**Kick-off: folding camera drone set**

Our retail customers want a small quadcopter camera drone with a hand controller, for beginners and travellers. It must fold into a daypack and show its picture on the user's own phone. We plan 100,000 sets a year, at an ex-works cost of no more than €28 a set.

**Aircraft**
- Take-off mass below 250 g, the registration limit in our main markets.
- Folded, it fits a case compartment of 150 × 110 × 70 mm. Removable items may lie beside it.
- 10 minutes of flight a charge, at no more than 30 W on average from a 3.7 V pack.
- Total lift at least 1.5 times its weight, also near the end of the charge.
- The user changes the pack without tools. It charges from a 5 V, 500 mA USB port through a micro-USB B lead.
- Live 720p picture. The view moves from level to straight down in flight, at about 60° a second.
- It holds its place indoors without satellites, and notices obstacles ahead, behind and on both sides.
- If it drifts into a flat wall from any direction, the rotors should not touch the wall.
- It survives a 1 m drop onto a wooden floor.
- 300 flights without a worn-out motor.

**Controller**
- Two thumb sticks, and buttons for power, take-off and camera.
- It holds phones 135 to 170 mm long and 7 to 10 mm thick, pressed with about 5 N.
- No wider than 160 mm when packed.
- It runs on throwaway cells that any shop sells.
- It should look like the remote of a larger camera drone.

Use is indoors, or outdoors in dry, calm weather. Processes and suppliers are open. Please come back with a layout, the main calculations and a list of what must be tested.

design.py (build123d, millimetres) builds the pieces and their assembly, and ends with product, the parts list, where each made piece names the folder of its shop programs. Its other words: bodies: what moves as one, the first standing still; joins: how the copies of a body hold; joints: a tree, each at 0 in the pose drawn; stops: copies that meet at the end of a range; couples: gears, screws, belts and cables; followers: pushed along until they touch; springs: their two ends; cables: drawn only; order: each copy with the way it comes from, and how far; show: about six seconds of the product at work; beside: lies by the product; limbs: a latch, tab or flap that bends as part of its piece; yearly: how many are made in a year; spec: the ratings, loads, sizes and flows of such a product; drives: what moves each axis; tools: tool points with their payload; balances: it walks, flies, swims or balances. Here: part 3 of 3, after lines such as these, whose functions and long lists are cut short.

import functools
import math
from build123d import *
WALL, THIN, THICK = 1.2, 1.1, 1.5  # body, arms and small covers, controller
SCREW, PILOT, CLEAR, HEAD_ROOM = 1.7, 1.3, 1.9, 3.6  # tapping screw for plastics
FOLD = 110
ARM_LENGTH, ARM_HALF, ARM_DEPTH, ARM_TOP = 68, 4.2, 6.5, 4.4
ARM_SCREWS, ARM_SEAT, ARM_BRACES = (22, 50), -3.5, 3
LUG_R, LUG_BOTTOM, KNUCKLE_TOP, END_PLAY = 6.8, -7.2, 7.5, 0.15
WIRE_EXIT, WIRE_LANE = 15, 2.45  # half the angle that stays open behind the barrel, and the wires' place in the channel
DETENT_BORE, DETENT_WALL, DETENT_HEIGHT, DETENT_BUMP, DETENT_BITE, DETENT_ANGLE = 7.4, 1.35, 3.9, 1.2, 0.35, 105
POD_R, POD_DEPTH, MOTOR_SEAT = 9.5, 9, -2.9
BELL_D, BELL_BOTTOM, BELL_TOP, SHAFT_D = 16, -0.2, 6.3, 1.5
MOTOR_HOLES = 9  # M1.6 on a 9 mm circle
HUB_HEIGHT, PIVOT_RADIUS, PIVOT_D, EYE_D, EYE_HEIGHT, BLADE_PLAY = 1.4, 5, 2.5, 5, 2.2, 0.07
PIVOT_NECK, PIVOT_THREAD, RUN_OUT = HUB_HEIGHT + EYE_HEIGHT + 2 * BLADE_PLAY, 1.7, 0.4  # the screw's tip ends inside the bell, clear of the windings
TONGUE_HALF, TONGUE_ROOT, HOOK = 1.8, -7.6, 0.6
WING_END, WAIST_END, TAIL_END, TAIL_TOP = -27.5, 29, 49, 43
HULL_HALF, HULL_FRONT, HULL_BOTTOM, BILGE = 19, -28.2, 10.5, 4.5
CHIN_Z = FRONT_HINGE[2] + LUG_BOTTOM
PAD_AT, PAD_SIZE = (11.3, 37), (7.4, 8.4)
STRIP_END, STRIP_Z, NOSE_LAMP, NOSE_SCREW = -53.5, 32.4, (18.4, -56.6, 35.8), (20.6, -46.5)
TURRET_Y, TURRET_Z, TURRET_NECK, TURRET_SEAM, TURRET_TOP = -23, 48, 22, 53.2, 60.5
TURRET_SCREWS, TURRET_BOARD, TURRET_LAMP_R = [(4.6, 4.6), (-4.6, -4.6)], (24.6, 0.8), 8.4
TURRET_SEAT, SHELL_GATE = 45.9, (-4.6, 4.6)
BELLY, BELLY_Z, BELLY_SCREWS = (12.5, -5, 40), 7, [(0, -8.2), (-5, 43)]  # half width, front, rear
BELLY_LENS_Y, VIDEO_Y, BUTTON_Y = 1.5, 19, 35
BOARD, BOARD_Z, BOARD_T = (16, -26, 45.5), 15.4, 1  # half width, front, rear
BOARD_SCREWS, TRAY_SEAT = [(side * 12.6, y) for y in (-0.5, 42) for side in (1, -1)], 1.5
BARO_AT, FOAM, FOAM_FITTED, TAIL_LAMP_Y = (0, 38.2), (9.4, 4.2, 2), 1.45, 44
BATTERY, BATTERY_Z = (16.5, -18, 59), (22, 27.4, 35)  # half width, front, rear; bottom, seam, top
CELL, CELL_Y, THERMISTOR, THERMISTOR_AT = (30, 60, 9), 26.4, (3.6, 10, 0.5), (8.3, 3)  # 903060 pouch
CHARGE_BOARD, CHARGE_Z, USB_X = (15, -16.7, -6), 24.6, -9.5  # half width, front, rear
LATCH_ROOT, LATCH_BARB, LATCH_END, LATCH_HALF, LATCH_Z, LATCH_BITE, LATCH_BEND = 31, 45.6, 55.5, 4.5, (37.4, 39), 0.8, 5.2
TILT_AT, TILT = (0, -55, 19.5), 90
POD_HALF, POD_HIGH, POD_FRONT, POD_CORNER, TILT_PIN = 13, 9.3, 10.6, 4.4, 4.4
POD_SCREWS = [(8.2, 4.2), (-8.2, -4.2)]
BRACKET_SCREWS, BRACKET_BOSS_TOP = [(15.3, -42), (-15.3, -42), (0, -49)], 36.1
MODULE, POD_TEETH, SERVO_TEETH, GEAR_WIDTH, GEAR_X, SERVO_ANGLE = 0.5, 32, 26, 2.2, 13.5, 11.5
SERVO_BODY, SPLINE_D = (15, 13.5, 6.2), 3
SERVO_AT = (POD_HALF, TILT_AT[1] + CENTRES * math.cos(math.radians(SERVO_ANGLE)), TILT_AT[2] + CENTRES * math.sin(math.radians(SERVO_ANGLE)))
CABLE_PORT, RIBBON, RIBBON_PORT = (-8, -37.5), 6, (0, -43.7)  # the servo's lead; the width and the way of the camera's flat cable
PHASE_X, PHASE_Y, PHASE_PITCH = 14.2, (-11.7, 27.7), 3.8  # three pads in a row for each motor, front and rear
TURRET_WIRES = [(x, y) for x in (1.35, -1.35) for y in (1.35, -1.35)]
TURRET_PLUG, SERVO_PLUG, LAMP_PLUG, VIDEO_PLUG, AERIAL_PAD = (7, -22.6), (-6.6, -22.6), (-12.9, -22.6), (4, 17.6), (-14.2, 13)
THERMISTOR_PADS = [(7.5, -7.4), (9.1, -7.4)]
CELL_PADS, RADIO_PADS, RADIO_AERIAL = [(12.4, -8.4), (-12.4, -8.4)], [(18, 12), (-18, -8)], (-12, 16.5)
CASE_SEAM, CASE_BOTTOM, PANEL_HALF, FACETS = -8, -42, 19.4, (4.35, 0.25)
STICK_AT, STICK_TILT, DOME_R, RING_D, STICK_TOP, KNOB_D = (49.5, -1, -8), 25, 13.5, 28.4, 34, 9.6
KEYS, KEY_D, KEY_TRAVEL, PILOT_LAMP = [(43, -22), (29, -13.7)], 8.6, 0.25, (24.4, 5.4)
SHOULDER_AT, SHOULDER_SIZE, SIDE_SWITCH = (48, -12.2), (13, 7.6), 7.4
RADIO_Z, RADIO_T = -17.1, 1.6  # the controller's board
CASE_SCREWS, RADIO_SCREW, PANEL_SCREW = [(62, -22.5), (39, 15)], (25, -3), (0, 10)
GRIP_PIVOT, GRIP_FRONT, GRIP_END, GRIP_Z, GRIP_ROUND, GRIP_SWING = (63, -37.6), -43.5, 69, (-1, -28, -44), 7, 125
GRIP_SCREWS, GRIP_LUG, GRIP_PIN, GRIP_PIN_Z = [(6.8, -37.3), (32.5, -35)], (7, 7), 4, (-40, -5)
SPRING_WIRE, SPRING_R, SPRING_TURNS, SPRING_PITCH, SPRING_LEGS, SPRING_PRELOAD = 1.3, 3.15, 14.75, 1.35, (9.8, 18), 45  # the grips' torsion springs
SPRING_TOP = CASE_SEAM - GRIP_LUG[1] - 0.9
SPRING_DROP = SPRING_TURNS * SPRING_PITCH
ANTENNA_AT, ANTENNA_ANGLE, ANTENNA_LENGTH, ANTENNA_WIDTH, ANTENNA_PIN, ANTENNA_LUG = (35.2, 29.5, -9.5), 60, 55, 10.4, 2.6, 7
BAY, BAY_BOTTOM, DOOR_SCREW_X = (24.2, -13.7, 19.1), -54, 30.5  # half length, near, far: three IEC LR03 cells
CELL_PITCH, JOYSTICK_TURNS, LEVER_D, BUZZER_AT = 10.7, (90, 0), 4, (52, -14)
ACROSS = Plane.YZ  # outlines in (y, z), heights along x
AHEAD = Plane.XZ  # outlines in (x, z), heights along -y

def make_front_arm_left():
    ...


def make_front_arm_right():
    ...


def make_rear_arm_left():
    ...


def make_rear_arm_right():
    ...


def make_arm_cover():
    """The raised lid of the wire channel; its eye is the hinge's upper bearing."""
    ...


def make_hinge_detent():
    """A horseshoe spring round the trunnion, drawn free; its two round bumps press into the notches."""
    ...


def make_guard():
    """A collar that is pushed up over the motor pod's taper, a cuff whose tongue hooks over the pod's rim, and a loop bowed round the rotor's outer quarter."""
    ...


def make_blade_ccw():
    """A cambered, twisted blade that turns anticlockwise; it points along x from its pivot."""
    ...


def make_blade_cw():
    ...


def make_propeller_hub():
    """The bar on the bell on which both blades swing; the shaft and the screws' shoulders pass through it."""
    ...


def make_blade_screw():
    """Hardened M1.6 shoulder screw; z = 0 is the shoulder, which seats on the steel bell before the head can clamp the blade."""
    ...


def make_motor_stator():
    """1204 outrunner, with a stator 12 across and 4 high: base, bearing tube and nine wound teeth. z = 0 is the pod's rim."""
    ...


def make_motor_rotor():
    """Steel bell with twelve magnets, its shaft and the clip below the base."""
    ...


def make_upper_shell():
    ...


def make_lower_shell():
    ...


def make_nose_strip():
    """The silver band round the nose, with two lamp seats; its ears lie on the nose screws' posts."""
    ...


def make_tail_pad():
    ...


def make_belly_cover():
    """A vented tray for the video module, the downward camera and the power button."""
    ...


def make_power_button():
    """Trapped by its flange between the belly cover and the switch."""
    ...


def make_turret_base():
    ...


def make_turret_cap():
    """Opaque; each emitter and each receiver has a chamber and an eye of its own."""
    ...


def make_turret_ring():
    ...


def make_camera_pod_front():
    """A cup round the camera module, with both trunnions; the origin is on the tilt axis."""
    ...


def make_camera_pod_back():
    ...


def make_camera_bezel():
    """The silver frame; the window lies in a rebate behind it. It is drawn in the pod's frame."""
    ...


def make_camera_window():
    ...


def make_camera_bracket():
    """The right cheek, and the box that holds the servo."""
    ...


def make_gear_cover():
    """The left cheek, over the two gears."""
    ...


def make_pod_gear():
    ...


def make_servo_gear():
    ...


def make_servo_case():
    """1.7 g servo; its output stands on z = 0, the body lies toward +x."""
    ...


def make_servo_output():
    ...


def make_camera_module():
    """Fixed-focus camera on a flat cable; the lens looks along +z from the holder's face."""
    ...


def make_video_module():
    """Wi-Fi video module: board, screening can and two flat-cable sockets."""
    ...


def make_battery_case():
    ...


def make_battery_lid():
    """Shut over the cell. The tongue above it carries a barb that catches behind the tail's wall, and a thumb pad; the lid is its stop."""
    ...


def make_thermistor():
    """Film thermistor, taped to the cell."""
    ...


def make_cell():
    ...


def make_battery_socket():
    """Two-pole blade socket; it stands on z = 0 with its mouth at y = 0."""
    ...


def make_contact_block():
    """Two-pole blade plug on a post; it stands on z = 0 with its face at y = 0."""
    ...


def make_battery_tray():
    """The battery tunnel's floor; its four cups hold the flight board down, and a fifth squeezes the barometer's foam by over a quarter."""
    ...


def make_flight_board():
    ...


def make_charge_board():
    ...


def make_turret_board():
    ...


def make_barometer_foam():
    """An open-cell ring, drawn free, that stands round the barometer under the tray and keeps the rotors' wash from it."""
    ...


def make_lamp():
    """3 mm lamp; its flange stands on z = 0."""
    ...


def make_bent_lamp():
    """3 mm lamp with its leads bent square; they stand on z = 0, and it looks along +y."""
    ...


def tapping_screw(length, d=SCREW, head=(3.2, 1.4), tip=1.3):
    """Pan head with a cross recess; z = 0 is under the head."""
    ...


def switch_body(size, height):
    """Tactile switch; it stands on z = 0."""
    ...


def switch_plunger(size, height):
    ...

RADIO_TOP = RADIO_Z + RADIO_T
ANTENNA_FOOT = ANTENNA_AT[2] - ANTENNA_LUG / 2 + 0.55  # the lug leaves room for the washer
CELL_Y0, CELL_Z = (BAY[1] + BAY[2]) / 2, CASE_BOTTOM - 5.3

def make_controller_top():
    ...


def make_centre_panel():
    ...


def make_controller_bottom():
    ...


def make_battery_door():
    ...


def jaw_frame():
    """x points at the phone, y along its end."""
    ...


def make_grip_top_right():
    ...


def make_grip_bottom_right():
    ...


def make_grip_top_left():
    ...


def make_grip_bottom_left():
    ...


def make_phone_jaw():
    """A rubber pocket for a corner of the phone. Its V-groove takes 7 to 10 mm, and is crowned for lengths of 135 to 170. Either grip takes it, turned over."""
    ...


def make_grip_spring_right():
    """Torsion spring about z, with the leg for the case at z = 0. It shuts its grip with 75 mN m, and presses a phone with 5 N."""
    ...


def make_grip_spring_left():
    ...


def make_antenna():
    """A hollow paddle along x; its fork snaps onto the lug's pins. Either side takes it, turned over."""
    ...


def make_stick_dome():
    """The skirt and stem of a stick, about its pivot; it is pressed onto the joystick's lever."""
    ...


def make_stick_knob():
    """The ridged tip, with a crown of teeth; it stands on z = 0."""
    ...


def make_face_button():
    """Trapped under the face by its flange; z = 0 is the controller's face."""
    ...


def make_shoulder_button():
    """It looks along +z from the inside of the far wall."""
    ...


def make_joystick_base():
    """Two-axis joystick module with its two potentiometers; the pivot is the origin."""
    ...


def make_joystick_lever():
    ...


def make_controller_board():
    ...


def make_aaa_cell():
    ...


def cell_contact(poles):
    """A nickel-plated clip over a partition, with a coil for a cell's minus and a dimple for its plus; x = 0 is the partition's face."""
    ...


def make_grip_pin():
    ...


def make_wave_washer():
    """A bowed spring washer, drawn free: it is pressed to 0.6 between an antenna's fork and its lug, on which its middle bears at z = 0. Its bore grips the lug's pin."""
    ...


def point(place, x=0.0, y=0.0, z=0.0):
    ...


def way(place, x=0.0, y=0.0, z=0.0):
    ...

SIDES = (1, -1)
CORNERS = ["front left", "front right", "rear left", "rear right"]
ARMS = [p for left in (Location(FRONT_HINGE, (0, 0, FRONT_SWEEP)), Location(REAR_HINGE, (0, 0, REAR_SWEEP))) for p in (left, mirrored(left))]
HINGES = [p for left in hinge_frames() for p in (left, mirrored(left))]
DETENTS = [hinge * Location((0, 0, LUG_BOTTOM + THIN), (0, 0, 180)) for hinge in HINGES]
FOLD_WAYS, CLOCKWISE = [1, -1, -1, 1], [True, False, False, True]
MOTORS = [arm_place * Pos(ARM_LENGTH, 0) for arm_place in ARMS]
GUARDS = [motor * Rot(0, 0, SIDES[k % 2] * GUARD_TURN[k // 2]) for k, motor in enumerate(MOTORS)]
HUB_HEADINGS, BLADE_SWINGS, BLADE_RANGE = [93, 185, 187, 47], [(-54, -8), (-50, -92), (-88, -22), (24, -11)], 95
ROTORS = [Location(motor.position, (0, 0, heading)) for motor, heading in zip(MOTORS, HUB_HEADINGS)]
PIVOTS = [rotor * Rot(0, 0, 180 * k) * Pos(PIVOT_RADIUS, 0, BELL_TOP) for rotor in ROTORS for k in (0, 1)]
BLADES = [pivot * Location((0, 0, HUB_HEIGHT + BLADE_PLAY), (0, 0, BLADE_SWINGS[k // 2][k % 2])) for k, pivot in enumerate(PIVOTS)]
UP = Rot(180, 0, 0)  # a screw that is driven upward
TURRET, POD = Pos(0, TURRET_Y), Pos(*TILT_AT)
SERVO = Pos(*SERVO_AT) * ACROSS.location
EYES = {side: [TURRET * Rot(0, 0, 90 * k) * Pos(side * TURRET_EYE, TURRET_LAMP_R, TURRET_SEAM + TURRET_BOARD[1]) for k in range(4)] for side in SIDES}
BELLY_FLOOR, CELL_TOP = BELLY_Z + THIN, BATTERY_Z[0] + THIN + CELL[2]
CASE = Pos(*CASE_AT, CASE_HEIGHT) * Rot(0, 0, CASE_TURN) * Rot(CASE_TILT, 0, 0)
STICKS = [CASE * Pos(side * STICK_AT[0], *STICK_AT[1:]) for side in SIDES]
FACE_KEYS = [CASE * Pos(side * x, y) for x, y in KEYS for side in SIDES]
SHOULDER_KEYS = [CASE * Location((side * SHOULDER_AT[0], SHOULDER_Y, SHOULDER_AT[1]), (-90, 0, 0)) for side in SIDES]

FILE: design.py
SHOULDER_SWITCHES = [key * Pos(0, SHOULDER_AT[1] - RADIO_TOP - SIDE_SWITCH / 2, -6.1) for key in SHOULDER_KEYS]
ANTENNAS = [CASE * Pos(*ANTENNA_AT) * Rot(0, 0, ANTENNA_ANGLE), CASE * Rot(0, 180, 0) * Pos(ANTENNA_AT[0], ANTENNA_AT[1], -ANTENNA_AT[2]) * Rot(0, 0, ANTENNA_ANGLE)]
JAWS = [CASE * Pos(0, 0, GRIP_Z[1]) * Rot(0, turn, 0) * Pos(0, 0, -GRIP_Z[1]) * jaw_frame() for turn in (0, 180)]
SPRINGS = [CASE * Pos(side * GRIP_PIVOT[0], GRIP_PIVOT[1], SPRING_TOP) for side in SIDES]
CELLS = [CASE * Pos(side * (44.3 + 0.8 - BAY[0]) * -1, CELL_Y0 + k * CELL_PITCH, CELL_Z) * Rot(0, 90 * side, 0) for k, side in ((-1, 1), (0, -1), (1, 1))]
CONTACT = lambda side, k: CASE * Pos(side * BAY[0], CELL_Y0 + k * CELL_PITCH, CELL_Z) * Rot(0, 0, 90 + 90 * side)

if __name__ == "__main__":
    short_screw, middle_screw, long_screw = tapping_screw(6), tapping_screw(8), tapping_screw(12)
    motor_screw = tapping_screw(3, 1.6, (3.2, 1.3), 0.2)
    cover, detent, guard, hub = make_arm_cover(), make_hinge_detent(), make_guard(), make_propeller_hub()
    stator, rotor, blade_cw, blade_ccw, blade_screw = make_motor_stator(), make_motor_rotor(), make_blade_cw(), make_blade_ccw(), make_blade_screw()
    pad, lamp, bent_lamp, camera = make_tail_pad(), make_lamp(), make_bent_lamp(), make_camera_module()
    dome, knob, joystick, lever, antenna = make_stick_dome(), make_stick_knob(), make_joystick_base(), make_joystick_lever(), make_antenna()
    key, shoulder, washer, aaa = make_face_button(), make_shoulder_button(), make_wave_washer(), make_aaa_cell()
    jaw, pin = make_phone_jaw(), make_grip_pin()
    switch, plunger, side_switch, side_plunger = switch_body(6, 3.5), switch_plunger(6, 7), switch_body(SIDE_SWITCH, 3.5), switch_plunger(SIDE_SWITCH, 5)
    assembly = Compound(children=[
        Location() * make_lower_shell(),  # Lower shell-1
        Location() * make_upper_shell(),  # Upper shell-1
        Location() * make_nose_strip(),  # Nose strip-1
        Location() * make_belly_cover(),  # Belly cover-1
        *[Pos(side * PAD_AT[0], PAD_AT[1], TAIL_TOP) * pad for side in SIDES],  # Tail pad
        *[Location((side * NOSE_LAMP[0], NOSE_LAMP[1] + 1, NOSE_LAMP[2]), (90, 0, 0)) * lamp for side in SIDES],  # Nose lamp
        Pos(0, TAIL_LAMP_Y, BOARD_Z + BOARD_T) * bent_lamp,  # Tail lamp-1
        *[hinge * Pos(0, 0, LUG_BOTTOM) * UP * long_screw for hinge in HINGES],  # Hinge screw
        *[Pos(side * NOSE_SCREW[0], NOSE_SCREW[1], CHIN_Z) * UP * middle_screw for side in SIDES],  # Nose screw
        *[Pos(*at, HULL_BOTTOM - 2) * UP * short_screw for at in BELLY_SCREWS],  # Belly screw
        Pos(0, BUTTON_Y, BELLY_FLOOR) * make_power_button(),  # Power button-1
        Pos(0, BUTTON_Y, BOARD_Z) * UP * switch_body(4, 1.4),  # Power switch-1
        Pos(0, BUTTON_Y, BOARD_Z) * UP * switch_plunger(4, 2),  # Power switch plunger-1
        Pos(0, BELLY_LENS_Y, BELLY_FLOOR) * UP * camera,  # Belly camera-1
        Pos(0, VIDEO_Y, BELLY_FLOOR + 0.6) * make_video_module(),  # Video module-1
        Pos(0, 0, BOARD_Z) * make_flight_board(),  # Flight board-1
        Pos(*BARO_AT, BOARD_Z + BOARD_T) * make_barometer_foam(),  # Barometer foam-1
        Pos(0, BATTERY[1] - 0.1, BOARD_Z + BOARD_T) * make_contact_block(),  # Contact block-1
        Location() * make_battery_tray(),  # Battery tray-1
        *[Pos(*at, BOARD_Z + BOARD_T + TRAY_SEAT) * short_screw for at in BOARD_SCREWS],  # Board screw
        Location() * make_battery_case(),  # Battery case-1
        Location() * make_battery_lid(),  # Battery lid-1
        Pos(0, CELL_Y, BATTERY_Z[0] + THIN) * make_cell(),  # Battery cell-1
        Pos(*THERMISTOR_AT, CELL_TOP) * make_thermistor(),  # Cell thermistor-1
        Pos(0, 0, CHARGE_Z) * make_charge_board(),  # Charge board-1
        Pos(0, BATTERY[1] + 0.1, CHARGE_Z + 0.8) * make_battery_socket(),  # Battery socket-1
        ARMS[0] * make_front_arm_left(),  # Front arm left-1
        ARMS[1] * make_front_arm_right(),  # Front arm right-1
        ARMS[2] * make_rear_arm_left(),  # Rear arm left-1
        ARMS[3] * make_rear_arm_right(),  # Rear arm right-1
        *[place * cover for place in ARMS],  # Arm cover
        *[place * Pos(x, 0, ARM_SEAT) * UP * short_screw for place in ARMS for x in ARM_SCREWS],  # Arm screw
        *[place * detent for place in DETENTS],  # Hinge detent
        *[motor * stator for motor in MOTORS],  # Motor stator
        *[place * rotor for place in ROTORS],  # Motor rotor
        *[motor * Pos(0, side * MOTOR_HOLES / 2, MOTOR_SEAT - WALL) * UP * motor_screw for motor in MOTORS for side in SIDES],  # Motor screw, nylon patch
        *[place * Pos(0, 0, BELL_TOP) * hub for place in ROTORS],  # Propeller hub
        *[place * blade_cw for k, place in enumerate(BLADES) if CLOCKWISE[k // 2]],  # Propeller blade CW
        *[place * blade_ccw for k, place in enumerate(BLADES) if not CLOCKWISE[k // 2]],  # Propeller blade CCW
        *[pivot * blade_screw for pivot in PIVOTS],  # Blade screw, thread lock
        *[place * guard for place in GUARDS],  # Guard
        TURRET * make_turret_base(),  # Turret base-1
        TURRET * make_turret_cap(),  # Turret cap-1
        TURRET * Pos(0, 0, TURRET_TOP - 0.2) * make_turret_ring(),  # Turret ring-1
        TURRET * Pos(0, 0, TURRET_SEAM) * make_turret_board(),  # Turret board-1
        *[place * bent_lamp for place in EYES[-1]],  # Infrared emitter
        *[place * bent_lamp for place in EYES[1]],  # Infrared receiver
        *[TURRET * Pos(*at, TURRET_SEAT) * UP * long_screw for at in TURRET_SCREWS],  # Turret screw
        Location() * make_camera_bracket(),  # Camera bracket-1
        Location() * make_gear_cover(),  # Gear cover-1
        *[Pos(*at, BRACKET_BOSS_TOP + WALL) * short_screw for at in BRACKET_SCREWS],  # Bracket screw
        POD * make_camera_pod_front(),  # Camera pod front-1
        POD * make_camera_pod_back(),  # Camera pod back-1
        POD * make_camera_bezel(),  # Camera bezel-1

        POD * make_camera_window(),  # Camera window-1
        POD * Pos(0, THIN - POD_FRONT) * AHEAD.location * camera,  # Nose camera-1
        *[POD * Location((x, 1.2, z), (-90, 0, 0)) * short_screw for x, z in POD_SCREWS],  # Pod screw
        POD * Pos(GEAR_X, 0) * ACROSS.location * make_pod_gear(),  # Pod gear-1
        SERVO * Pos(0, 0, GEAR_X - POD_HALF) * make_servo_gear(),  # Servo gear-1
        SERVO * make_servo_case(),  # Tilt servo-1
        SERVO * make_servo_output(),  # Tilt servo output-1
        CASE * make_controller_bottom(),  # Controller bottom-1
        CASE * make_controller_top(),  # Controller top-1
        CASE * make_centre_panel(),  # Centre panel-1
        CASE * make_battery_door(),  # Battery door-1
        CASE * Pos(0, 0, RADIO_Z) * make_controller_board(),  # Controller board-1
        *[CASE * Pos(side * x, y, RADIO_Z - THICK) * UP * middle_screw for x, y in CASE_SCREWS for side in SIDES],  # Controller screw
        *[CASE * Pos(side * RADIO_SCREW[0], RADIO_SCREW[1], RADIO_Z) * UP * short_screw for side in SIDES],  # Controller board screw
        *[CASE * Pos(PANEL_SCREW[0], side * PANEL_SCREW[1], -8.3) * UP * short_screw for side in SIDES],  # Panel screw
        *[CASE * Pos(side * DOOR_SCREW_X, CELL_Y0, BAY_BOTTOM) * UP * short_screw for side in SIDES],  # Door screw
        *[place * aaa for place in CELLS],  # Controller cell
        CONTACT(1, 1) * cell_contact("+"),  # Plus contact-1
        CONTACT(-1, -1) * cell_contact("-"),  # Minus contact-1
        CONTACT(1, -0.5) * cell_contact("-+"),  # Right cell link-1
        CONTACT(-1, 0.5) * cell_contact("+-"),  # Left cell link-1
        *[place * Rot(0, 0, turn) * joystick for place, turn in zip(STICKS, JOYSTICK_TURNS)],  # Joystick
        *[place * lever for place in STICKS],  # Joystick lever
        *[place * dome for place in STICKS],  # Stick dome
        *[place * Pos(0, 0, 18) * knob for place in STICKS],  # Stick knob
        *[place * key for place in FACE_KEYS],  # Face button
        *[place * Pos(0, 0, RADIO_TOP) * switch for place in FACE_KEYS],  # Face switch
        *[place * Pos(0, 0, RADIO_TOP) * plunger for place in FACE_KEYS],  # Face switch plunger
        *[place * shoulder for place in SHOULDER_KEYS],  # Shoulder button
        *[place * side_switch for place in SHOULDER_SWITCHES],  # Shoulder switch
        *[place * side_plunger for place in SHOULDER_SWITCHES],  # Shoulder switch plunger
        *[place * antenna for place in ANTENNAS],  # Antenna
        CASE * make_grip_top_right(),  # Grip top right-1
        CASE * make_grip_top_left(),  # Grip top left-1
        CASE * make_grip_bottom_right(),  # Grip bottom right-1
        CASE * make_grip_bottom_left(),  # Grip bottom left-1
        *[CASE * Pos(side * x, y, -12 - THICK) * UP * short_screw for side in SIDES for x, y in GRIP_SCREWS],  # Grip screw
        *[place * jaw for place in JAWS],  # Phone jaw
        SPRINGS[0] * make_grip_spring_right(),  # Grip spring right-1
        SPRINGS[1] * make_grip_spring_left(),  # Grip spring left-1
        *[CASE * Pos(side * GRIP_PIVOT[0], GRIP_PIVOT[1], GRIP_PIN_Z[0]) * pin for side in SIDES],  # Grip pin
        *[CASE * Pos(side * ANTENNA_AT[0], ANTENNA_AT[1], ANTENNA_FOOT + 0.15) * UP * washer for side in SIDES],  # Antenna washer
    ])

# ================================================================ product
BLACK, SILVER, GLOSS = "#2b2a2e plastic", "#d9d6d2 paint", "#151416 plastic"
MOULDED = {
    "ABS": {BLACK: ["Lower shell", "Upper shell", "Belly cover", "Power button", "Battery tray", "Battery case", "Battery lid", "Arm cover",
                    "Turret base", "Turret cap", "Camera bracket", "Gear cover", "Camera pod front", "Camera pod back", "Controller bottom", "Controller top", "Centre panel", "Battery door",
                    "Face button", "Shoulder button", "Antenna", "Grip top right", "Grip top left", "Grip bottom right", "Grip bottom left"],
            GLOSS: ["Stick dome", "Stick knob"], SILVER: ["Nose strip", "Tail pad", "Turret ring", "Camera bezel"]},
    "PC": {GLOSS: ["Camera window"], BLACK: ["Front arm left", "Front arm right", "Rear arm left", "Rear arm right"]},
    "TPE": {"black rubber": ["Phone jaw"]},
    "PP": {BLACK: ["Propeller blade CW", "Propeller blade CCW", "Guard"]},
    "PA6": {BLACK: ["Propeller hub"], "white plastic": ["Servo gear"]},
    "acetal (POM)": {"white plastic": ["Hinge detent", "Pod gear"]},
}
made = lambda name, material, finish: {"folder": name.lower().replace("propeller blade", "blade").replace(" ", "_"), "material": material, "finish": finish}
bought = lambda what, material, finish, grams, **more: {"bought": what, "material": material, "finish": finish, "grams": grams, **more}
tapped = lambda x, y, z0, z1, male=False: {"male": male, "d": 1.6, "pitch": 0.35, "from": [x, y, z0], "to": [x, y, z1]}
MOTOR = "brushless outrunner motor 1204, 5000 KV, 0.16 ohm, 3.7 V 5 A, sensorless"
TILT_SERVO = "micro servo 1.7 g with gearbox and potentiometer, 3.7 V, 120 degrees, 0.015 N m"
JOYSTICK = "joystick module 13 mm with 4 mm metal lever, two 10k potentiometers, spring centred"
BLADE_SCREW, MOTOR_SCREW = "Blade screw, thread lock", "Motor screw, nylon patch"  # a liquid lock would crack the polycarbonate under the motor
PIECES = {name: made(name, material, finish) for material, finishes in MOULDED.items() for finish, names in finishes.items() for name in names}
PIECES |= {name: made(name, "spring steel", "steel") for name in ("Grip spring right", "Grip spring left")}
PIECES |= {name: made(name, "FR4", "green") for name in ("Flight board", "Charge board", "Turret board", "Controller board")}
PIECES |= {name: {"bought": f"TAPPING {SCREW}x{length}", "finish": "blackened steel"} for length, names in (
    (6, ["Belly screw", "Board screw", "Arm screw", "Bracket screw", "Pod screw", "Controller board screw", "Panel screw", "Door screw", "Grip screw"]),
    (8, ["Nose screw", "Controller screw"]), (12, ["Hinge screw", "Turret screw"])) for name in names}
PIECES |= {
    "Barometer foam": made("Barometer foam", "foam", "dark grey"),
    BLADE_SCREW: made("Blade screw", "bolt steel 23MnB4", "blackened steel") | {"threads": [tapped(0, 0, -RUN_OUT, -PIVOT_THREAD, True)]},
    MOTOR_SCREW: {"bought": "ISO7045 M1.6x3", "finish": "blackened steel"},
    "Motor stator": bought(MOTOR, "steel", "copper", 3.9, threads=[tapped(0, side * MOTOR_HOLES / 2, MOTOR_SEAT, MOTOR_SEAT + 2.2) for side in SIDES]),
    "Motor rotor": bought(MOTOR, "steel", "#e9e2d6 paint", 3.4, threads=[tapped(side * PIVOT_RADIUS, 0, BELL_TOP - RUN_OUT, 4.2) for side in SIDES]),
    "Tilt servo": bought(TILT_SERVO, "PA6", BLACK, 1.6),
    "Tilt servo output": bought(TILT_SERVO, "acetal (POM)", "white plastic", 0.1),
    "Nose camera": bought("camera module 720p with lens and flat cable, 2.8 V", "PC", GLOSS, 0.5),
    "Belly camera": bought("optical flow camera module VGA with lens and flat cable, 2.8 V", "PC", GLOSS, 0.4),
    "Video module": bought("Wi-Fi video module 2.4 GHz for two cameras, 3.7 V 0.8 W", "FR4", "green", 2.2),
    "Battery cell": bought("lithium polymer battery 903060, 3.7 V 1.6 Ah 25C", "aluminium", "aluminium", 31),
    "Battery socket": bought("battery blade socket, 2 poles, 20 A", "PA6", BLACK, 0.4),
    "Contact block": bought("battery blade plug, 2 poles, 20 A", "PA6", BLACK, 0.7),
    "Nose lamp": {"bought": "LED 3", "finish": "clear"},
    "Tail lamp": bought("red LED 3 mm, formed leads, 2 V 10 mA", "PC", "red plastic", 0.1),
    "Infrared emitter": bought("infrared LED 3 mm 940 nm, formed leads, 1.3 V 20 mA", "PC", "#39394a plastic", 0.1),
    "Infrared receiver": bought("infrared phototransistor 3 mm with daylight filter, formed leads, 3 V 0.3 mA", "PC", GLOSS, 0.1),
    "Cell thermistor": bought("film thermistor NTC 10k with leads", "PET", "orange plastic", 0.03),
    "Controller cell": {"bought": "CELL AAA", "grams": 11.3},
    "Grip pin": {"bought": f"ISO2338 {GRIP_PIN}x{GRIP_PIN_Z[1] - GRIP_PIN_Z[0]}"},
    "Antenna washer": bought("curved wave spring washer 2.5 x 5.5 x 0.1, 0.9 free, 4 N at 0.6", "spring steel", "steel", 0.02, flexible=True),
    "Joystick": bought(JOYSTICK, "PA6", "#2a7f8c plastic", 3.5),
    "Joystick lever": bought(JOYSTICK, "zinc", "zinc", 1.8),
}
PIECES |= {name: bought(f"AAA battery contact clip, {kind}", "spring steel", "nickel", 0.4, flexible=True) for name, kind in (
    ("Plus contact", "plus"), ("Minus contact", "minus with coil spring 7 high"), ("Right cell link", "minus and plus with coil spring 7 high"), ("Left cell link", "plus and minus with coil spring 7 high"))}
for name, kind, grams in (("Power switch", "4 x 4 x 2", (0.05, 0.005)), ("Face switch", "6 x 6 x 7 with two pins", (0.2, 0.05)), ("Shoulder switch", "right-angle 6 x 6 x 5 in a 7.4 frame", (0.25, 0.04))):
    PIECES[name], PIECES[f"{name} plunger"] = (bought(f"tactile switch {kind}, 1.6 N, spring return", "PA6", BLACK, share) for share in grams)

copies = lambda name, *numbers: [f"{name}-{n}" for n in numbers or (1,)]
ones = lambda *names: [f"{name}-1" for name in names]
ARM_NAMES = ones("Front arm left", "Front arm right", "Rear arm left", "Rear arm right")
BLADE_NAMES = [f"Propeller blade {hand}-{n}" for hand, first in (("CW", 1), ("CCW", 1), ("CCW", 3), ("CW", 3)) for n in (first, first + 1)]
HANDS = ["right", "left"]  # of the controller's holder
UPWARD, DOWNWARD, FACE, BACK = [0, 0, 1], [0, 0, -1], way(CASE, z=1), way(CASE, z=-1)
CUFF_BEND, GUARD_OFF = 7, (65, 100)
wrap = lambda angle: (angle + 180) % 360 - 180


def stowed(k):
    """Joint values that lay both blades of a rotor back along its arm."""
    along = ARMS[k].orientation.Z + 180 + 12 * FOLD_WAYS[k]
    turn = min((wrap(along + side * 90 - HUB_HEADINGS[k]) for side in SIDES), key=abs)
    blades = {f"blade {CORNERS[k]} {n + 1}": round(wrap(along - HUB_HEADINGS[k] - turn - 180 * n) - BLADE_SWINGS[k][n], 1) for n in (0, 1)}
    return {f"rotor {CORNERS[k]}": round(-turn if CLOCKWISE[k] else turn, 1), **blades}


def packed(k):
    """An arm that is ready to fold: its guard is off and its blades are stowed."""
    return {f"cuff {CORNERS[k]}": CUFF_BEND, f"guard {CORNERS[k]}": GUARD_OFF[k // 2], **stowed(k)}


BODIES, JOINTS, STOPS, DRIVES, FOLLOWERS, TORSION, ARM_STEPS = {"frame": ones("Lower shell")}, [], [], [], [], [], []
LIMBS = [{"name": "latch", "of": "Battery lid-1", "box": [[-LATCH_HALF - 0.4, LATCH_ROOT + 0.8, LATCH_Z[0] - 1], [LATCH_HALF + 0.4, LATCH_END + 0.5, LATCH_Z[1] + 1.5]],
          "at": [0, LATCH_ROOT + 0.8, sum(LATCH_Z) / 2], "axis": [-1, 0, 0], "range": [0, LATCH_BEND]}]
for k, corner in enumerate(CORNERS):
    n, twins = k + 1, (2 * k + 1, 2 * k + 2)
    BODIES[f"arm {corner}"] = [ARM_NAMES[k], f"Arm cover-{n}", f"Motor stator-{n}", *copies("Arm screw", *twins), *copies(MOTOR_SCREW, *twins)]
    BODIES[f"rotor {corner}"] = [f"Motor rotor-{n}", f"Propeller hub-{n}", *copies(BLADE_SCREW, *twins)]
    BODIES[f"guard {corner}"] = [f"Guard-{n}"]
    first = packed(k) | (packed(k + 2) | {f"fold {CORNERS[k + 2]}": FOLD} if k < 2 else {})
    JOINTS += [
        {"name": f"fold {corner}", "type": "hinge", "on": "frame", "moves": f"arm {corner}", "at": point(ARMS[k]), "axis": [0, 0, FOLD_WAYS[k]], "range": [0, FOLD],
         "after": first, "lifted": True, "holds_by": [f"Hinge detent-{n}", ARM_NAMES[k]]},
        {"name": f"rotor {corner}", "type": "hinge", "on": f"arm {corner}", "moves": f"rotor {corner}", "at": point(MOTORS[k]), "axis": DOWNWARD if CLOCKWISE[k] else UPWARD},
        {"name": f"guard {corner}", "type": "slide", "on": f"arm {corner}", "moves": f"guard {corner}", "at": point(MOTORS[k]), "axis": DOWNWARD, "range": [0, GUARD_OFF[k // 2]],
         "comes_out": True, "lifted": True, "after": {f"cuff {corner}": CUFF_BEND}, "holds_by": [f"Guard-{n}", ARM_NAMES[k]]}]
    LIMBS.append({"name": f"cuff {corner}", "of": f"Guard-{n}", "box": [[8, -TONGUE_HALF - 0.5, TONGUE_ROOT + 0.3], [12, TONGUE_HALF + 0.5, 2]], "at": point(GUARDS[k], POD_R + 0.9, 0, TONGUE_ROOT + 0.3),
                  "axis": way(GUARDS[k], y=1), "range": [0, CUFF_BEND]})
    for j, side in enumerate(SIDES, 1):
        box = [[-4, min(side * 1.4, side * 5.4), -0.1], [5.4, max(side * 1.4, side * 5.4), DETENT_HEIGHT + 0.1]]
        LIMBS.append({"name": f"detent {corner} {j}", "of": f"Hinge detent-{n}", "box": box, "at": point(DETENTS[k], 4.2, side * 1.4, DETENT_HEIGHT / 2), "axis": [0, 0, -side], "range": [0, 7]})
        FOLLOWERS.append({"joint": f"detent {corner} {j}", "between": [f"detent {corner} {j}", ARM_NAMES[k]], "toward": -1})
    for b, swing in enumerate(BLADE_SWINGS[k]):
        # a blade swings freely until it meets its twin, and flings out straight when the rotor turns; it has no stop
        BODIES[f"blade {corner} {b + 1}"] = [BLADE_NAMES[2 * k + b]]
        JOINTS.append({"name": f"blade {corner} {b + 1}", "type": "hinge", "on": f"rotor {corner}", "moves": f"blade {corner} {b + 1}", "at": point(PIVOTS[2 * k + b]), "axis": UPWARD,
                       "range": [-BLADE_RANGE - swing, BLADE_RANGE - swing], "holds_by": "load"})
    STOPS += [{"joint": f"fold {corner}", "at": at, "between": [ARM_NAMES[k], "Lower shell-1"]} for at in (0, FOLD)]
    DRIVES.append({"joint": f"rotor {corner}", "by": [f"Motor stator-{n}", f"Motor rotor-{n}"], "rated": 0.005, "peak": 0.009, "speed": 72000})
    ARM_STEPS += [{"group": f"arm {corner}", "steps": [
        {"put": [ARM_NAMES[k]]}, {"put": [f"Motor stator-{n}", f"Motor rotor-{n}"], "from": UPWARD, "travel": 15}, {"put": copies(MOTOR_SCREW, *twins), "from": DOWNWARD, "travel": 15},
        {"put": [f"Arm cover-{n}"], "from": UPWARD, "travel": 15}, {"put": copies("Arm screw", *twins), "from": DOWNWARD, "travel": 15}]},
        {"put": [f"@arm {corner}"], "from": UPWARD, "travel": 50}]

POD_PIECES = [*ones("Camera pod front", "Camera pod back", "Camera bezel", "Camera window", "Nose camera", "Pod gear"), *copies("Pod screw", 1, 2)]
BODIES |= {"camera": POD_PIECES, "servo": ones("Tilt servo output", "Servo gear"), "power button": ones("Power button", "Power switch plunger"),
           "battery": ones("Battery case", "Battery lid", "Battery cell", "Cell thermistor", "Charge board", "Battery socket")}
JOINTS += [
    {"name": "camera tilt", "type": "hinge", "on": "frame", "moves": "camera", "at": list(TILT_AT), "axis": [1, 0, 0], "range": [0, TILT]},
    {"name": "servo", "type": "hinge", "on": "frame", "moves": "servo", "at": point(SERVO), "axis": [1, 0, 0]},
    {"name": "power button", "type": "slide", "on": "frame", "moves": "power button", "at": [0, BUTTON_Y, BELLY_FLOOR], "axis": UPWARD, "range": [0, KEY_TRAVEL], "holds_by": ones("Power switch plunger", "Power switch")},
    {"name": "battery", "type": "slide", "on": "frame", "moves": "battery", "at": [0, 20, BATTERY_Z[1]], "axis": [0, 1, 0], "range": [0, 72], "comes_out": True,
     "after": {"latch": LATCH_BEND}, "holds_by": ones("Battery lid", "Upper shell")}]
DRIVES.append({"joint": "camera tilt", "by": ones("Tilt servo", "Tilt servo output"), "rated": 0.01, "peak": 0.016, "speed": 60})
for k, hand in enumerate(HANDS):
    n, side = k + 1, SIDES[k]
    BODIES |= {f"stick {hand}": [f"Joystick lever-{n}", f"Stick dome-{n}", f"Stick knob-{n}"], f"antenna {hand}": [f"Antenna-{n}"],
               f"grip {hand}": [f"Grip top {hand}-1", f"Grip bottom {hand}-1", f"Phone jaw-{n}", f"Grip pin-{n}", *copies("Grip screw", 2 * k + 1, 2 * k + 2)],
               f"shoulder button {hand}": [f"Shoulder button-{n}", f"Shoulder switch plunger-{n}"]}
    JOINTS += [
        # a stick is a sprung gimbal of two axes, and does not turn about itself
        {"name": f"stick {hand}", "type": "ball", "on": "frame", "moves": f"stick {hand}", "at": point(STICKS[k]), "axis": FACE,
         "range": [-STICK_TILT, STICK_TILT], "holds_by": [f"Joystick lever-{n}", f"Joystick-{n}"]},
        # the antenna washer presses the fork's upper cheek onto the lug
        {"name": f"antenna {hand}", "type": "hinge", "on": "frame", "moves": f"antenna {hand}", "at": point(ANTENNAS[k]), "axis": way(ANTENNAS[k], z=1), "range": [-77, 120],
         "holds_by": [f"Antenna-{n}", "Controller bottom-1"]},
        {"name": f"grip {hand}", "type": "hinge", "on": "frame", "moves": f"grip {hand}", "at": point(CASE, side * GRIP_PIVOT[0], GRIP_PIVOT[1], CASE_SEAM), "axis": way(CASE, z=side),
         "range": [0, GRIP_SWING], "lifted": True},
        {"name": f"shoulder button {hand}", "type": "slide", "on": "frame", "moves": f"shoulder button {hand}", "at": point(SHOULDER_KEYS[k]), "axis": way(CASE, y=-1), "range": [0, KEY_TRAVEL],
         "holds_by": [f"Shoulder switch plunger-{n}", f"Shoulder switch-{n}"]}]
    STOPS += [{"joint": f"grip {hand}", "at": at, "between": [f"Grip top {hand}-1", "Controller bottom-1"]} for at in (0, GRIP_SWING)]
    TORSION.append({"copy": f"Grip spring {hand}-1", "from": ["frame", point(SPRINGS[k], -side * SPRING_R, SPRING_LEGS[0])],
                    "to": [f"grip {hand}", point(SPRINGS[k], -side * SPRING_LEGS[1], SPRING_R, -SPRING_DROP)]})
for k, job in enumerate(("on", "camera down", "take-off", "camera up")):
    BODIES[f"{job} button"] = [f"Face button-{k + 1}", f"Face switch plunger-{k + 1}"]
    JOINTS.append({"name": f"{job} button", "type": "slide", "on": "frame", "moves": f"{job} button", "at": point(FACE_KEYS[k]), "axis": BACK, "range": [0, KEY_TRAVEL],
                   "holds_by": [f"Face switch plunger-{k + 1}", f"Face switch-{k + 1}"]})

# Gears and stick domes are only a push fit: the gears drive by their flats between a shoulder and the cover, and the face keeps the domes in
# The cell, its thermistor, the video module and the foam are stuck on with double-sided tape
JOINS = [[f"{a}-1", f"{b}-1", how] for a, b, how in (
    ("Turret ring", "Turret cap", "glue"), ("Camera bezel", "Camera pod front", "glue"), ("Camera window", "Camera pod front", "glue"),
    ("Nose camera", "Camera pod front", "glue"), ("Belly camera", "Belly cover", "glue"),
    ("Video module", "Belly cover", "glue"), ("Barometer foam", "Flight board", "glue"), ("Battery cell", "Battery case", "glue"), ("Cell thermistor", "Battery cell", "glue"), ("Charge board", "Battery case", "glue"),
    ("Battery lid", "Battery case", "glue"), ("Battery socket", "Charge board", "solder"), ("Contact block", "Flight board", "solder"), ("Tail lamp", "Flight board", "solder"),
    ("Power switch", "Flight board", "solder"), ("Pod gear", "Camera pod front", "press"), ("Servo gear", "Tilt servo output", "press"),
    *((name, "Controller bottom", "clamp") for name in ("Plus contact", "Minus contact", "Right cell link", "Left cell link")))]
JOINS += [[copy, f"{to}-1", how] for name, count, to, how in (
    ("Tail pad", 2, "Upper shell", "glue"), ("Nose lamp", 2, "Nose strip", "glue"), ("Infrared emitter", 4, "Turret board", "solder"), ("Infrared receiver", 4, "Turret board", "solder"),
    ("Antenna washer", 2, "Controller bottom", "press"), ("Joystick", 2, "Controller board", "solder"), ("Face switch", 4, "Controller board", "solder"), ("Shoulder switch", 2, "Controller board", "solder")) for copy in copies(name, *range(1, count + 1))]
JOINS += [[f"{a}-{n}", f"{b}-{n}", how] for a, b, how in (("Stick dome", "Joystick lever", "press"), ("Stick knob", "Stick dome", "glue")) for n in (1, 2)]

put = lambda names, source=None, travel=20: {"put": names} | ({"from": source, "travel": travel} if source else {})
group = lambda name, source, travel, *steps: [{"group": name, "steps": [s for step in steps for s in (step if isinstance(step, list) else [step])]}, put([f"@{name}"], source, travel)]
LEFT, REAR, FORE, FOUR = [1, 0, 0], [0, 1, 0], [0, -1, 0], (1, 2, 3, 4)
AIRCRAFT_ORDER = [
    put(ones("Lower shell")),
    *group("gimbal", DOWNWARD, 35, put(ones("Camera bracket")),
           group("pod", LEFT, 40, put(ones("Camera pod front")), put(ones("Nose camera"), REAR), put(ones("Camera pod back"), REAR), put(copies("Pod screw", 1, 2), REAR),
                 put(ones("Camera window"), FORE), put(ones("Camera bezel"), FORE), put(ones("Pod gear"), LEFT)),
           group("tilt drive", LEFT, 30, put(ones("Tilt servo", "Tilt servo output")), put(ones("Servo gear"), LEFT)), put(ones("Gear cover"), LEFT)),
    put(copies("Bracket screw", 1, 2, 3), UPWARD),
    *group("flight board", UPWARD, 40, put(ones("Flight board")), put(ones("Contact block", "Tail lamp", "Barometer foam"), UPWARD), put(ones("Power switch", "Power switch plunger"), DOWNWARD)),
    # the motors' wires are soldered, and the servo is plugged in, while the board lies open
    put(copies("Hinge detent", *FOUR), UPWARD, 35), *ARM_STEPS,
    put(ones("Battery tray"), UPWARD, 35), put(copies("Board screw", *FOUR), UPWARD, 35),
    *group("belly", DOWNWARD, 20, put(ones("Belly cover")), put(ones("Belly camera", "Video module", "Power button"), UPWARD)), put(copies("Belly screw", 1, 2), DOWNWARD),
    *group("nose", UPWARD, 20, put(ones("Nose strip")), put(copies("Nose lamp", 1, 2), REAR)),
    *group("top", UPWARD, 40, put(ones("Upper shell")), put([*ones("Turret base"), *copies("Tail pad", 1, 2)], UPWARD),
           group("turret board", UPWARD, 20, put(ones("Turret board")), put([*copies("Infrared emitter", *FOUR), *copies("Infrared receiver", *FOUR)], UPWARD)),
           put(ones("Turret cap"), UPWARD), put(ones("Turret ring"), UPWARD), put(copies("Turret screw", 1, 2), DOWNWARD, 45)),
    put([*copies("Hinge screw", *FOUR), *copies("Nose screw", 1, 2)], DOWNWARD, 45),
    put(copies("Propeller hub", *FOUR), UPWARD), put(BLADE_NAMES[::2], UPWARD), put(BLADE_NAMES[1::2], UPWARD), put(copies(BLADE_SCREW, *range(1, 9)), UPWARD),
    put(copies("Guard", *FOUR), DOWNWARD, 65),
    *group("battery", REAR, 80, put(ones("Battery case")), put(ones("Battery cell"), UPWARD),
           group("charge board", UPWARD, 20, put(ones("Charge board")), put(ones("Battery socket"), UPWARD)), put(ones("Cell thermistor"), UPWARD), put(ones("Battery lid"), UPWARD)),
]
CONTROLLER_ORDER = [
    put(ones("Controller bottom"), UPWARD, 100), put(copies("Antenna washer", 1, 2), BACK, 8),
    *({"put": [f"Antenna-{k + 1}"], "path": [way(place, y=-5.5), way(place, 20)]} for k, place in enumerate(ANTENNAS)),
    put(ones("Plus contact", "Minus contact", "Right cell link", "Left cell link"), BACK), put(copies("Shoulder button", 1, 2), FACE),
    *group("face", FACE, 40, put(ones("Controller top")), put(ones("Centre panel"), FACE), put([*copies("Panel screw", 1, 2), *copies("Face button", *FOUR)], BACK, 25),
           group("controller board", BACK, 45, put(ones("Controller board")),
                 *(put([f"{name}-{n}", f"{name} {part}-{n}"], FACE) for name, part, count in (("Face switch", "plunger", 4), ("Shoulder switch", "plunger", 2), ("Joystick", "lever", 2)) for n in range(1, count + 1)),
                 put(copies("Stick dome", 1, 2), FACE, 30)),
           put(copies("Controller board screw", 1, 2), BACK), put(copies("Stick knob", 1, 2), FACE)),
    put(copies("Controller screw", *FOUR), BACK, 50), put(copies("Controller cell", 1, 2, 3), BACK), put(ones("Battery door"), BACK), put(copies("Door screw", 1, 2), BACK),
    put(ones("Grip spring right", "Grip spring left"), way(CASE, y=-1), 15),
    *(step for k, hand in enumerate(HANDS) for step in group(f"grip {hand}", way(CASE, y=-1), 25, put(ones(f"Grip top {hand}")), put([f"Phone jaw-{k + 1}"], BACK))),
    put(copies("Grip pin", 1, 2), BACK, 40), put(ones("Grip bottom right", "Grip bottom left"), BACK, 45), put(copies("Grip screw", *FOUR), BACK, 45),
]

# Supply and wiring
# VBAT: 3.7 V from the 1.6 Ah cell, 7.3 A in a hover and 16 A at full throttle, through the charge board's protection and the blade connector.
# Only the power key, the sleeping regulator and the main switch hang on it; switched off, the aircraft takes a few microamperes.
# VSW: VBAT behind the main switch, two P-channel transistors that the power button turns on and off: bridges, motor controllers, servo, nose lamps, video module.
# 3V0: regulator on the flight board, 0.1 A, switched by the power button: processor, gyro, barometer, radio, turret.
# Each motor: its own three-phase bridge on the flight board, by three coloured 28 AWG wires through the arm and its hinge.
# Its controller ramps the duty to keep within 5 A in the winding, 4 A from the rail and 12,000 rpm.
# Apart from the processor, a watchdog (20 ms) and a comparator on each bridge (4.5 A for 0.3 s) shut all four bridges until the aircraft is switched on again.
# A rotor lifts about 40 g at 8,700 rpm within its rated 5 mN m, and over 72 g at 11,700 rpm within its peak of 9 mN m.
# Tilt servo (VSW, 0.15 A): three-pin plug. Nose lamps (VSW, 2 x 10 mA), wired from one to the other: two-pin plug. Turret (3V0, 30 mA): four-pin plug, with a service loop in the nose.
# Video module (VSW, 0.25 A): four-pin plug, with a service loop; both cameras reach it by flat cables. The stop command of the controller shuts all bridges.
# Controller: 4.5 V from three AAA cells, 40 mA, by two wires to its board.
wire = lambda d, colour, *through: {"d": d, "finish": f"{colour} plastic", "through": [[body, list(at), list(heading)] for body, at, heading in through]}
BOARD_TOP = BOARD_Z + BOARD_T
PLUG_TOP = BOARD_TOP + 4.5


def phase_wire(k, n):
    """From a motor's base along the arm's channel and past the hinge post, then by a loop that folding takes 6 mm out of, to its pad."""
    s, side, body, place = -FOLD_WAYS[k], SIDES[k % 2], f"arm {CORNERS[k]}", ARMS[k]
    level, inward = 0.85 * n - 0.35, way(place, -1)
    through = [(body, point(place, ARM_LENGTH - 6.6, s * 0.85 * (1 - n), -1.8), inward), (body, point(place, 53, s * 2.3, level - 0.75), way(place, -1, s * 0.1, 0.05)),
               *((body, point(place, x, s * WIRE_LANE, level - sag), inward) for x, sag in ((47, 0.6), (20, 0.4), (12, 0), (4, 0))), ("frame", point(place, -0.4, s * 2.9, level), inward)]
    z, y = place.position.Z + level, PHASE_Y[k // 2] + (1, -1)[k // 2] * PHASE_PITCH * (n - 1)
    if k < 2:
        lane = side * (PHASE_X + (0, -0.9, 0.9)[n])
        through += [("frame", (side * 17.5, -36.9, z), (-side, 0.1, 0)), ("frame", (side * 11, -33.6, z), REAR), ("frame", (lane, -27, z - 1), (side * 0.3, 1, -0.5)),
                    ("frame", (lane, -20.6, 30), DOWNWARD), ("frame", (lane, -20.6, 23), DOWNWARD), ("frame", (lane, y - 2.5, BOARD_TOP + 3.2), REAR)]
    else:
        through += [("frame", (side * 18, 42.4, z), (-side, -1, 0)), ("frame", (side * 14, 37.6, z), (-side, -0.4, 0)), ("frame", (side * 8.2, y + 2.6, z), FORE),
                    ("frame", (side * (PHASE_X - 2.6), y, z), (side, 0, 0))]
    return wire(0.8, ("black", "red", "blue")[n], *through, ("frame", (side * PHASE_X, y, BOARD_TOP), DOWNWARD))


def lamp_wires(pole):
    """From the left lamp's lead to the right one's, and on to the plug."""
    x, y, z = NOSE_LAMP
    colour, lead, bend = "red" if pole > 0 else "black", lambda side: (side * (x + pole), y + 5, z), lambda side: (side * 14, y + 8 + 0.6 * pole, z + 2.5)
    return [wire(0.6, colour, ("frame", lead(1), REAR), ("frame", bend(1), (-1, 0.3, 0.3)), ("frame", (0, y + 10 + 0.6 * pole, z + 4), (-1, 0, 0)), ("frame", bend(-1), (-1, -0.3, -0.3)), ("frame", lead(-1), FORE)),
            wire(0.6, colour, ("frame", lead(-1), REAR), ("frame", (-13 - 0.5 * pole, y + 11, z + 4), (1, 1, 0.4)), ("frame", (-9.5 - 0.4 * pole, -33, 41), REAR),
                 ("frame", (-10.5 - 0.5 * pole, -24, 32), DOWNWARD), ("frame", (LAMP_PLUG[0] - pole / 2, LAMP_PLUG[1], PLUG_TOP), DOWNWARD))]


def turret_wire(at, n, colour):
    """Down through the turret's neck, out into the nose and back, so that the upper shell can stand 50 clear while it is plugged in."""
    x, y = TURRET_PLUG[0] + n, TURRET_PLUG[1]
    return wire(0.6, colour, ("frame", (at[0], TURRET_Y + at[1], TURRET_SEAM), DOWNWARD), ("frame", (at[0], TURRET_Y + at[1], 46), DOWNWARD), ("frame", (x - 2, -33, 42), (0.3, -1, 0)),
                ("frame", (x, -50, 42), FORE), ("frame", (x, -53.3, 38.7), DOWNWARD), ("frame", (x, -50, 35.4), REAR), ("frame", (x, y - 5, 35.4), REAR), ("frame", (x, y, 30), DOWNWARD),
                ("frame", (x, y, PLUG_TOP), DOWNWARD))


def video_wire(n, colour):
    """A hairpin over the video module, so that the belly cover can stand clear while it is plugged in."""
    x, y, z = VIDEO_PLUG[0] + n, VIDEO_Y + 7.5, BOARD_Z - 1.6
    return wire(0.6, colour, ("frame", (-x, VIDEO_Y - 6, BELLY_FLOOR + 1.4), UPWARD), ("frame", (-x, VIDEO_Y - 3, z - 1.5), REAR), ("frame", (-x, y, z - 1.2), REAR),
                ("frame", (0, y + x, z - 0.6), LEFT), ("frame", (x, y, z), FORE), ("frame", (x, VIDEO_PLUG[1] + 3, z), FORE))


on_case = lambda x, y, z, *heading: ("frame", point(CASE, x, y, z), way(CASE, *heading))
CABLES = [
    *(phase_wire(k, n) for k in range(4) for n in range(3)), *lamp_wires(1), *lamp_wires(-1),
    *(wire(0.6, colour, ("frame", (POD_HALF - SERVO_BODY[0], CABLE_PORT[1] + 0.7 * n, SERVO_AT[2]), (-1, 0, 0)), ("frame", (CABLE_PORT[0] - 0.5, CABLE_PORT[1] + 0.7 * n, CHIN_Z), UPWARD),
           ("frame", (SERVO_PLUG[0] - 0.5 + 0.8 * n, -30, 37), REAR), ("frame", (SERVO_PLUG[0] + n, SERVO_PLUG[1], PLUG_TOP), DOWNWARD)) for n, colour in ((-1, "black"), (0, "red"), (1, "yellow"))),
    *(turret_wire(*lead) for lead in zip(TURRET_WIRES, (1.5, 0.5, -0.5, -1.5), ("red", "black", "yellow", "white"))),
    # the nose camera's flat cable bends only the easy way: in a bow inside the pod, out by the slot in its back, up into the chin and down the hull's front wall
    wire(0.3, "orange", ("camera", (0, TILT_AT[1] - POD_FRONT + THIN + 3.6, TILT_AT[2]), REAR), ("camera", (0, TILT_AT[1] - 1, TILT_AT[2] - 2), REAR),
         ("frame", (0, TILT_AT[1] + 6.3, TILT_AT[2] + 6), (0, 1, 1)), ("frame", (*RIBBON_PORT, CHIN_Z), UPWARD), ("frame", (-0.5, RIBBON_PORT[1] + 3, CHIN_Z + 2.5), (-0.3, 1, 0)),
         ("frame", (-4.3, BOARD[1] - 3.5, CHIN_Z + 2.5), REAR), ("frame", (-4.3, BOARD[1] - 0.5, CHIN_Z - 0.5), DOWNWARD), ("frame", (-4.3, BOARD[1] - 0.5, BOARD_Z + 0.4), DOWNWARD),
         ("frame", (-4.3, BOARD[1] + 1.6, BOARD_Z - 1.5), (0, 1, -0.2)), ("frame", (-5.4, -8, 12.6), REAR), ("frame", (-5.4, 1, 12.2), (0, 1, -0.2)), ("frame", (-4.4, VIDEO_Y - 10.5, BELLY_FLOOR + 2), REAR)),
    wire(0.3, "orange", ("frame", (2, BELLY_LENS_Y + 4, BELLY_FLOOR + 3), REAR), ("frame", (2.6, VIDEO_Y - 10.5, BELLY_FLOOR + 2.1), REAR)),
    *(video_wire(*lead) for lead in ((-1.5, "red"), (-0.5, "black"), (0.5, "yellow"), (1.5, "white"))),
    wire(0.6, "grey", ("frame", (-8, VIDEO_Y + 10, BELLY_FLOOR + 1.4), UPWARD), ("frame", (-8.8, VIDEO_Y + 6.5, 12.4), FORE), ("frame", (-8.8, -2, 12.4), FORE)),  # video aerial
    # the radio's aerial stands square to the board's ground, and its tip is clear above the cell
    wire(0.6, "white", ("frame", (*AERIAL_PAD, BOARD_TOP), UPWARD), ("frame", (-BATTERY[0] - 0.65, AERIAL_PAD[1], BATTERY_Z[0] - 1), UPWARD),
         ("frame", (-BATTERY[0] - 0.65, AERIAL_PAD[1], BATTERY_Z[2]), UPWARD), ("frame", (-11, AERIAL_PAD[1], 43), (1, 0, 1))),
    *(wire(0.4, "black", ("battery", (x, THERMISTOR_AT[1] - THERMISTOR[1] / 2, CELL_TOP + 0.3), FORE), ("battery", (x, y + 2.6, CELL_TOP + 0.3), FORE), ("battery", (x, y, CELL_TOP - 2.3), DOWNWARD),
           ("battery", (x, y, CHARGE_Z + 0.8), DOWNWARD)) for x, y in THERMISTOR_PADS),
    *(wire(0.3, colour, ("battery", (x, CELL_Y - CELL[1] / 2, BATTERY_Z[1] + 0.8), FORE), ("battery", (x, y, CHARGE_Z + 0.8), DOWNWARD)) for (x, y), colour in zip(CELL_PADS, ("red", "black"))),
    *(wire(1, colour, on_case(side * (BAY[0] + 1.9), CELL_Y0 + side * CELL_PITCH, CELL_Z - 2, side, 0, 0.8), on_case(side * (BAY[0] + 3.6), CELL_Y0 + side * CELL_PITCH, CASE_BOTTOM + 1, 0, 0, 1), on_case(*pad, RADIO_Z, 0, 0, 1))
      for side, colour, pad in zip(SIDES, ("red", "black"), RADIO_PADS)),
    wire(0.8, "white", on_case(*RADIO_AERIAL, RADIO_TOP, 0, 0, 1), on_case(RADIO_AERIAL[0] + 5, RADIO_AERIAL[1] + 2, -9, 1, 0, 0), on_case(RADIO_AERIAL[0] + 28, RADIO_AERIAL[1] + 2, -9, 1, 0, 0)),
]

FLYING = {f"blade {corner} {b + 1}": -swing for corner, swings in zip(CORNERS, BLADE_SWINGS) for b, swing in enumerate(swings)}
spin = lambda turns: {f"rotor {corner}": 360 * turns for corner in CORNERS}
folds = lambda front, rear: {f"fold {corner}": (front, rear)[k // 2] for k, corner in enumerate(CORNERS)}
STOWED = {name: value + (360 * 12 if name.startswith("rotor") else 0) for k in range(4) for name, value in stowed(k).items()}

product = {
    "name": "Folding quadcopter camera drone with its controller",
    "yearly": 100000,
    "pieces": PIECES,
    "bodies": BODIES,
    "joins": JOINS,
    "joints": JOINTS,
    "stops": STOPS,
    "drives": DRIVES,
    "couples": [{"follows": "servo", "drive": "camera tilt", "ratio": -POD_TEETH / SERVO_TEETH, "between": ones("Servo gear", "Pod gear")}],
    "followers": FOLLOWERS,
    "limbs": LIMBS,
    "springs": TORSION,
    "cables": CABLES,
    "order": AIRCRAFT_ORDER + CONTROLLER_ORDER,
    "tools": [{"on": "Camera window-1", "at": [0, TILT_AT[1] - POD_FRONT - 1, TILT_AT[2]], "payload_kg": 0}],
    "balances": True,
    "beside": ones("Controller bottom"),
    "show": [
        {"move": spin(2) | FLYING | {"stick left.tilt": 20}, "seconds": 1},
        {"move": spin(7) | {"camera tilt": TILT, "stick right.lean": 20}, "seconds": 1.5, "steady": True},
        {"move": spin(11) | {"camera tilt": 0, "stick right.lean": 0, "stick left.tilt": 0}, "seconds": 1.2, "steady": True},
        {"move": STOWED, "seconds": 0.6},
        *({"move": folds(*angles), "seconds": 0.5} for angles in ((0, 55), (0, 0), (65, 0), (0, 0))),
    ],
    "spec": {"grams": 350, "volts": 3.7, "watts": 30, "run_hours": 0.17},
}
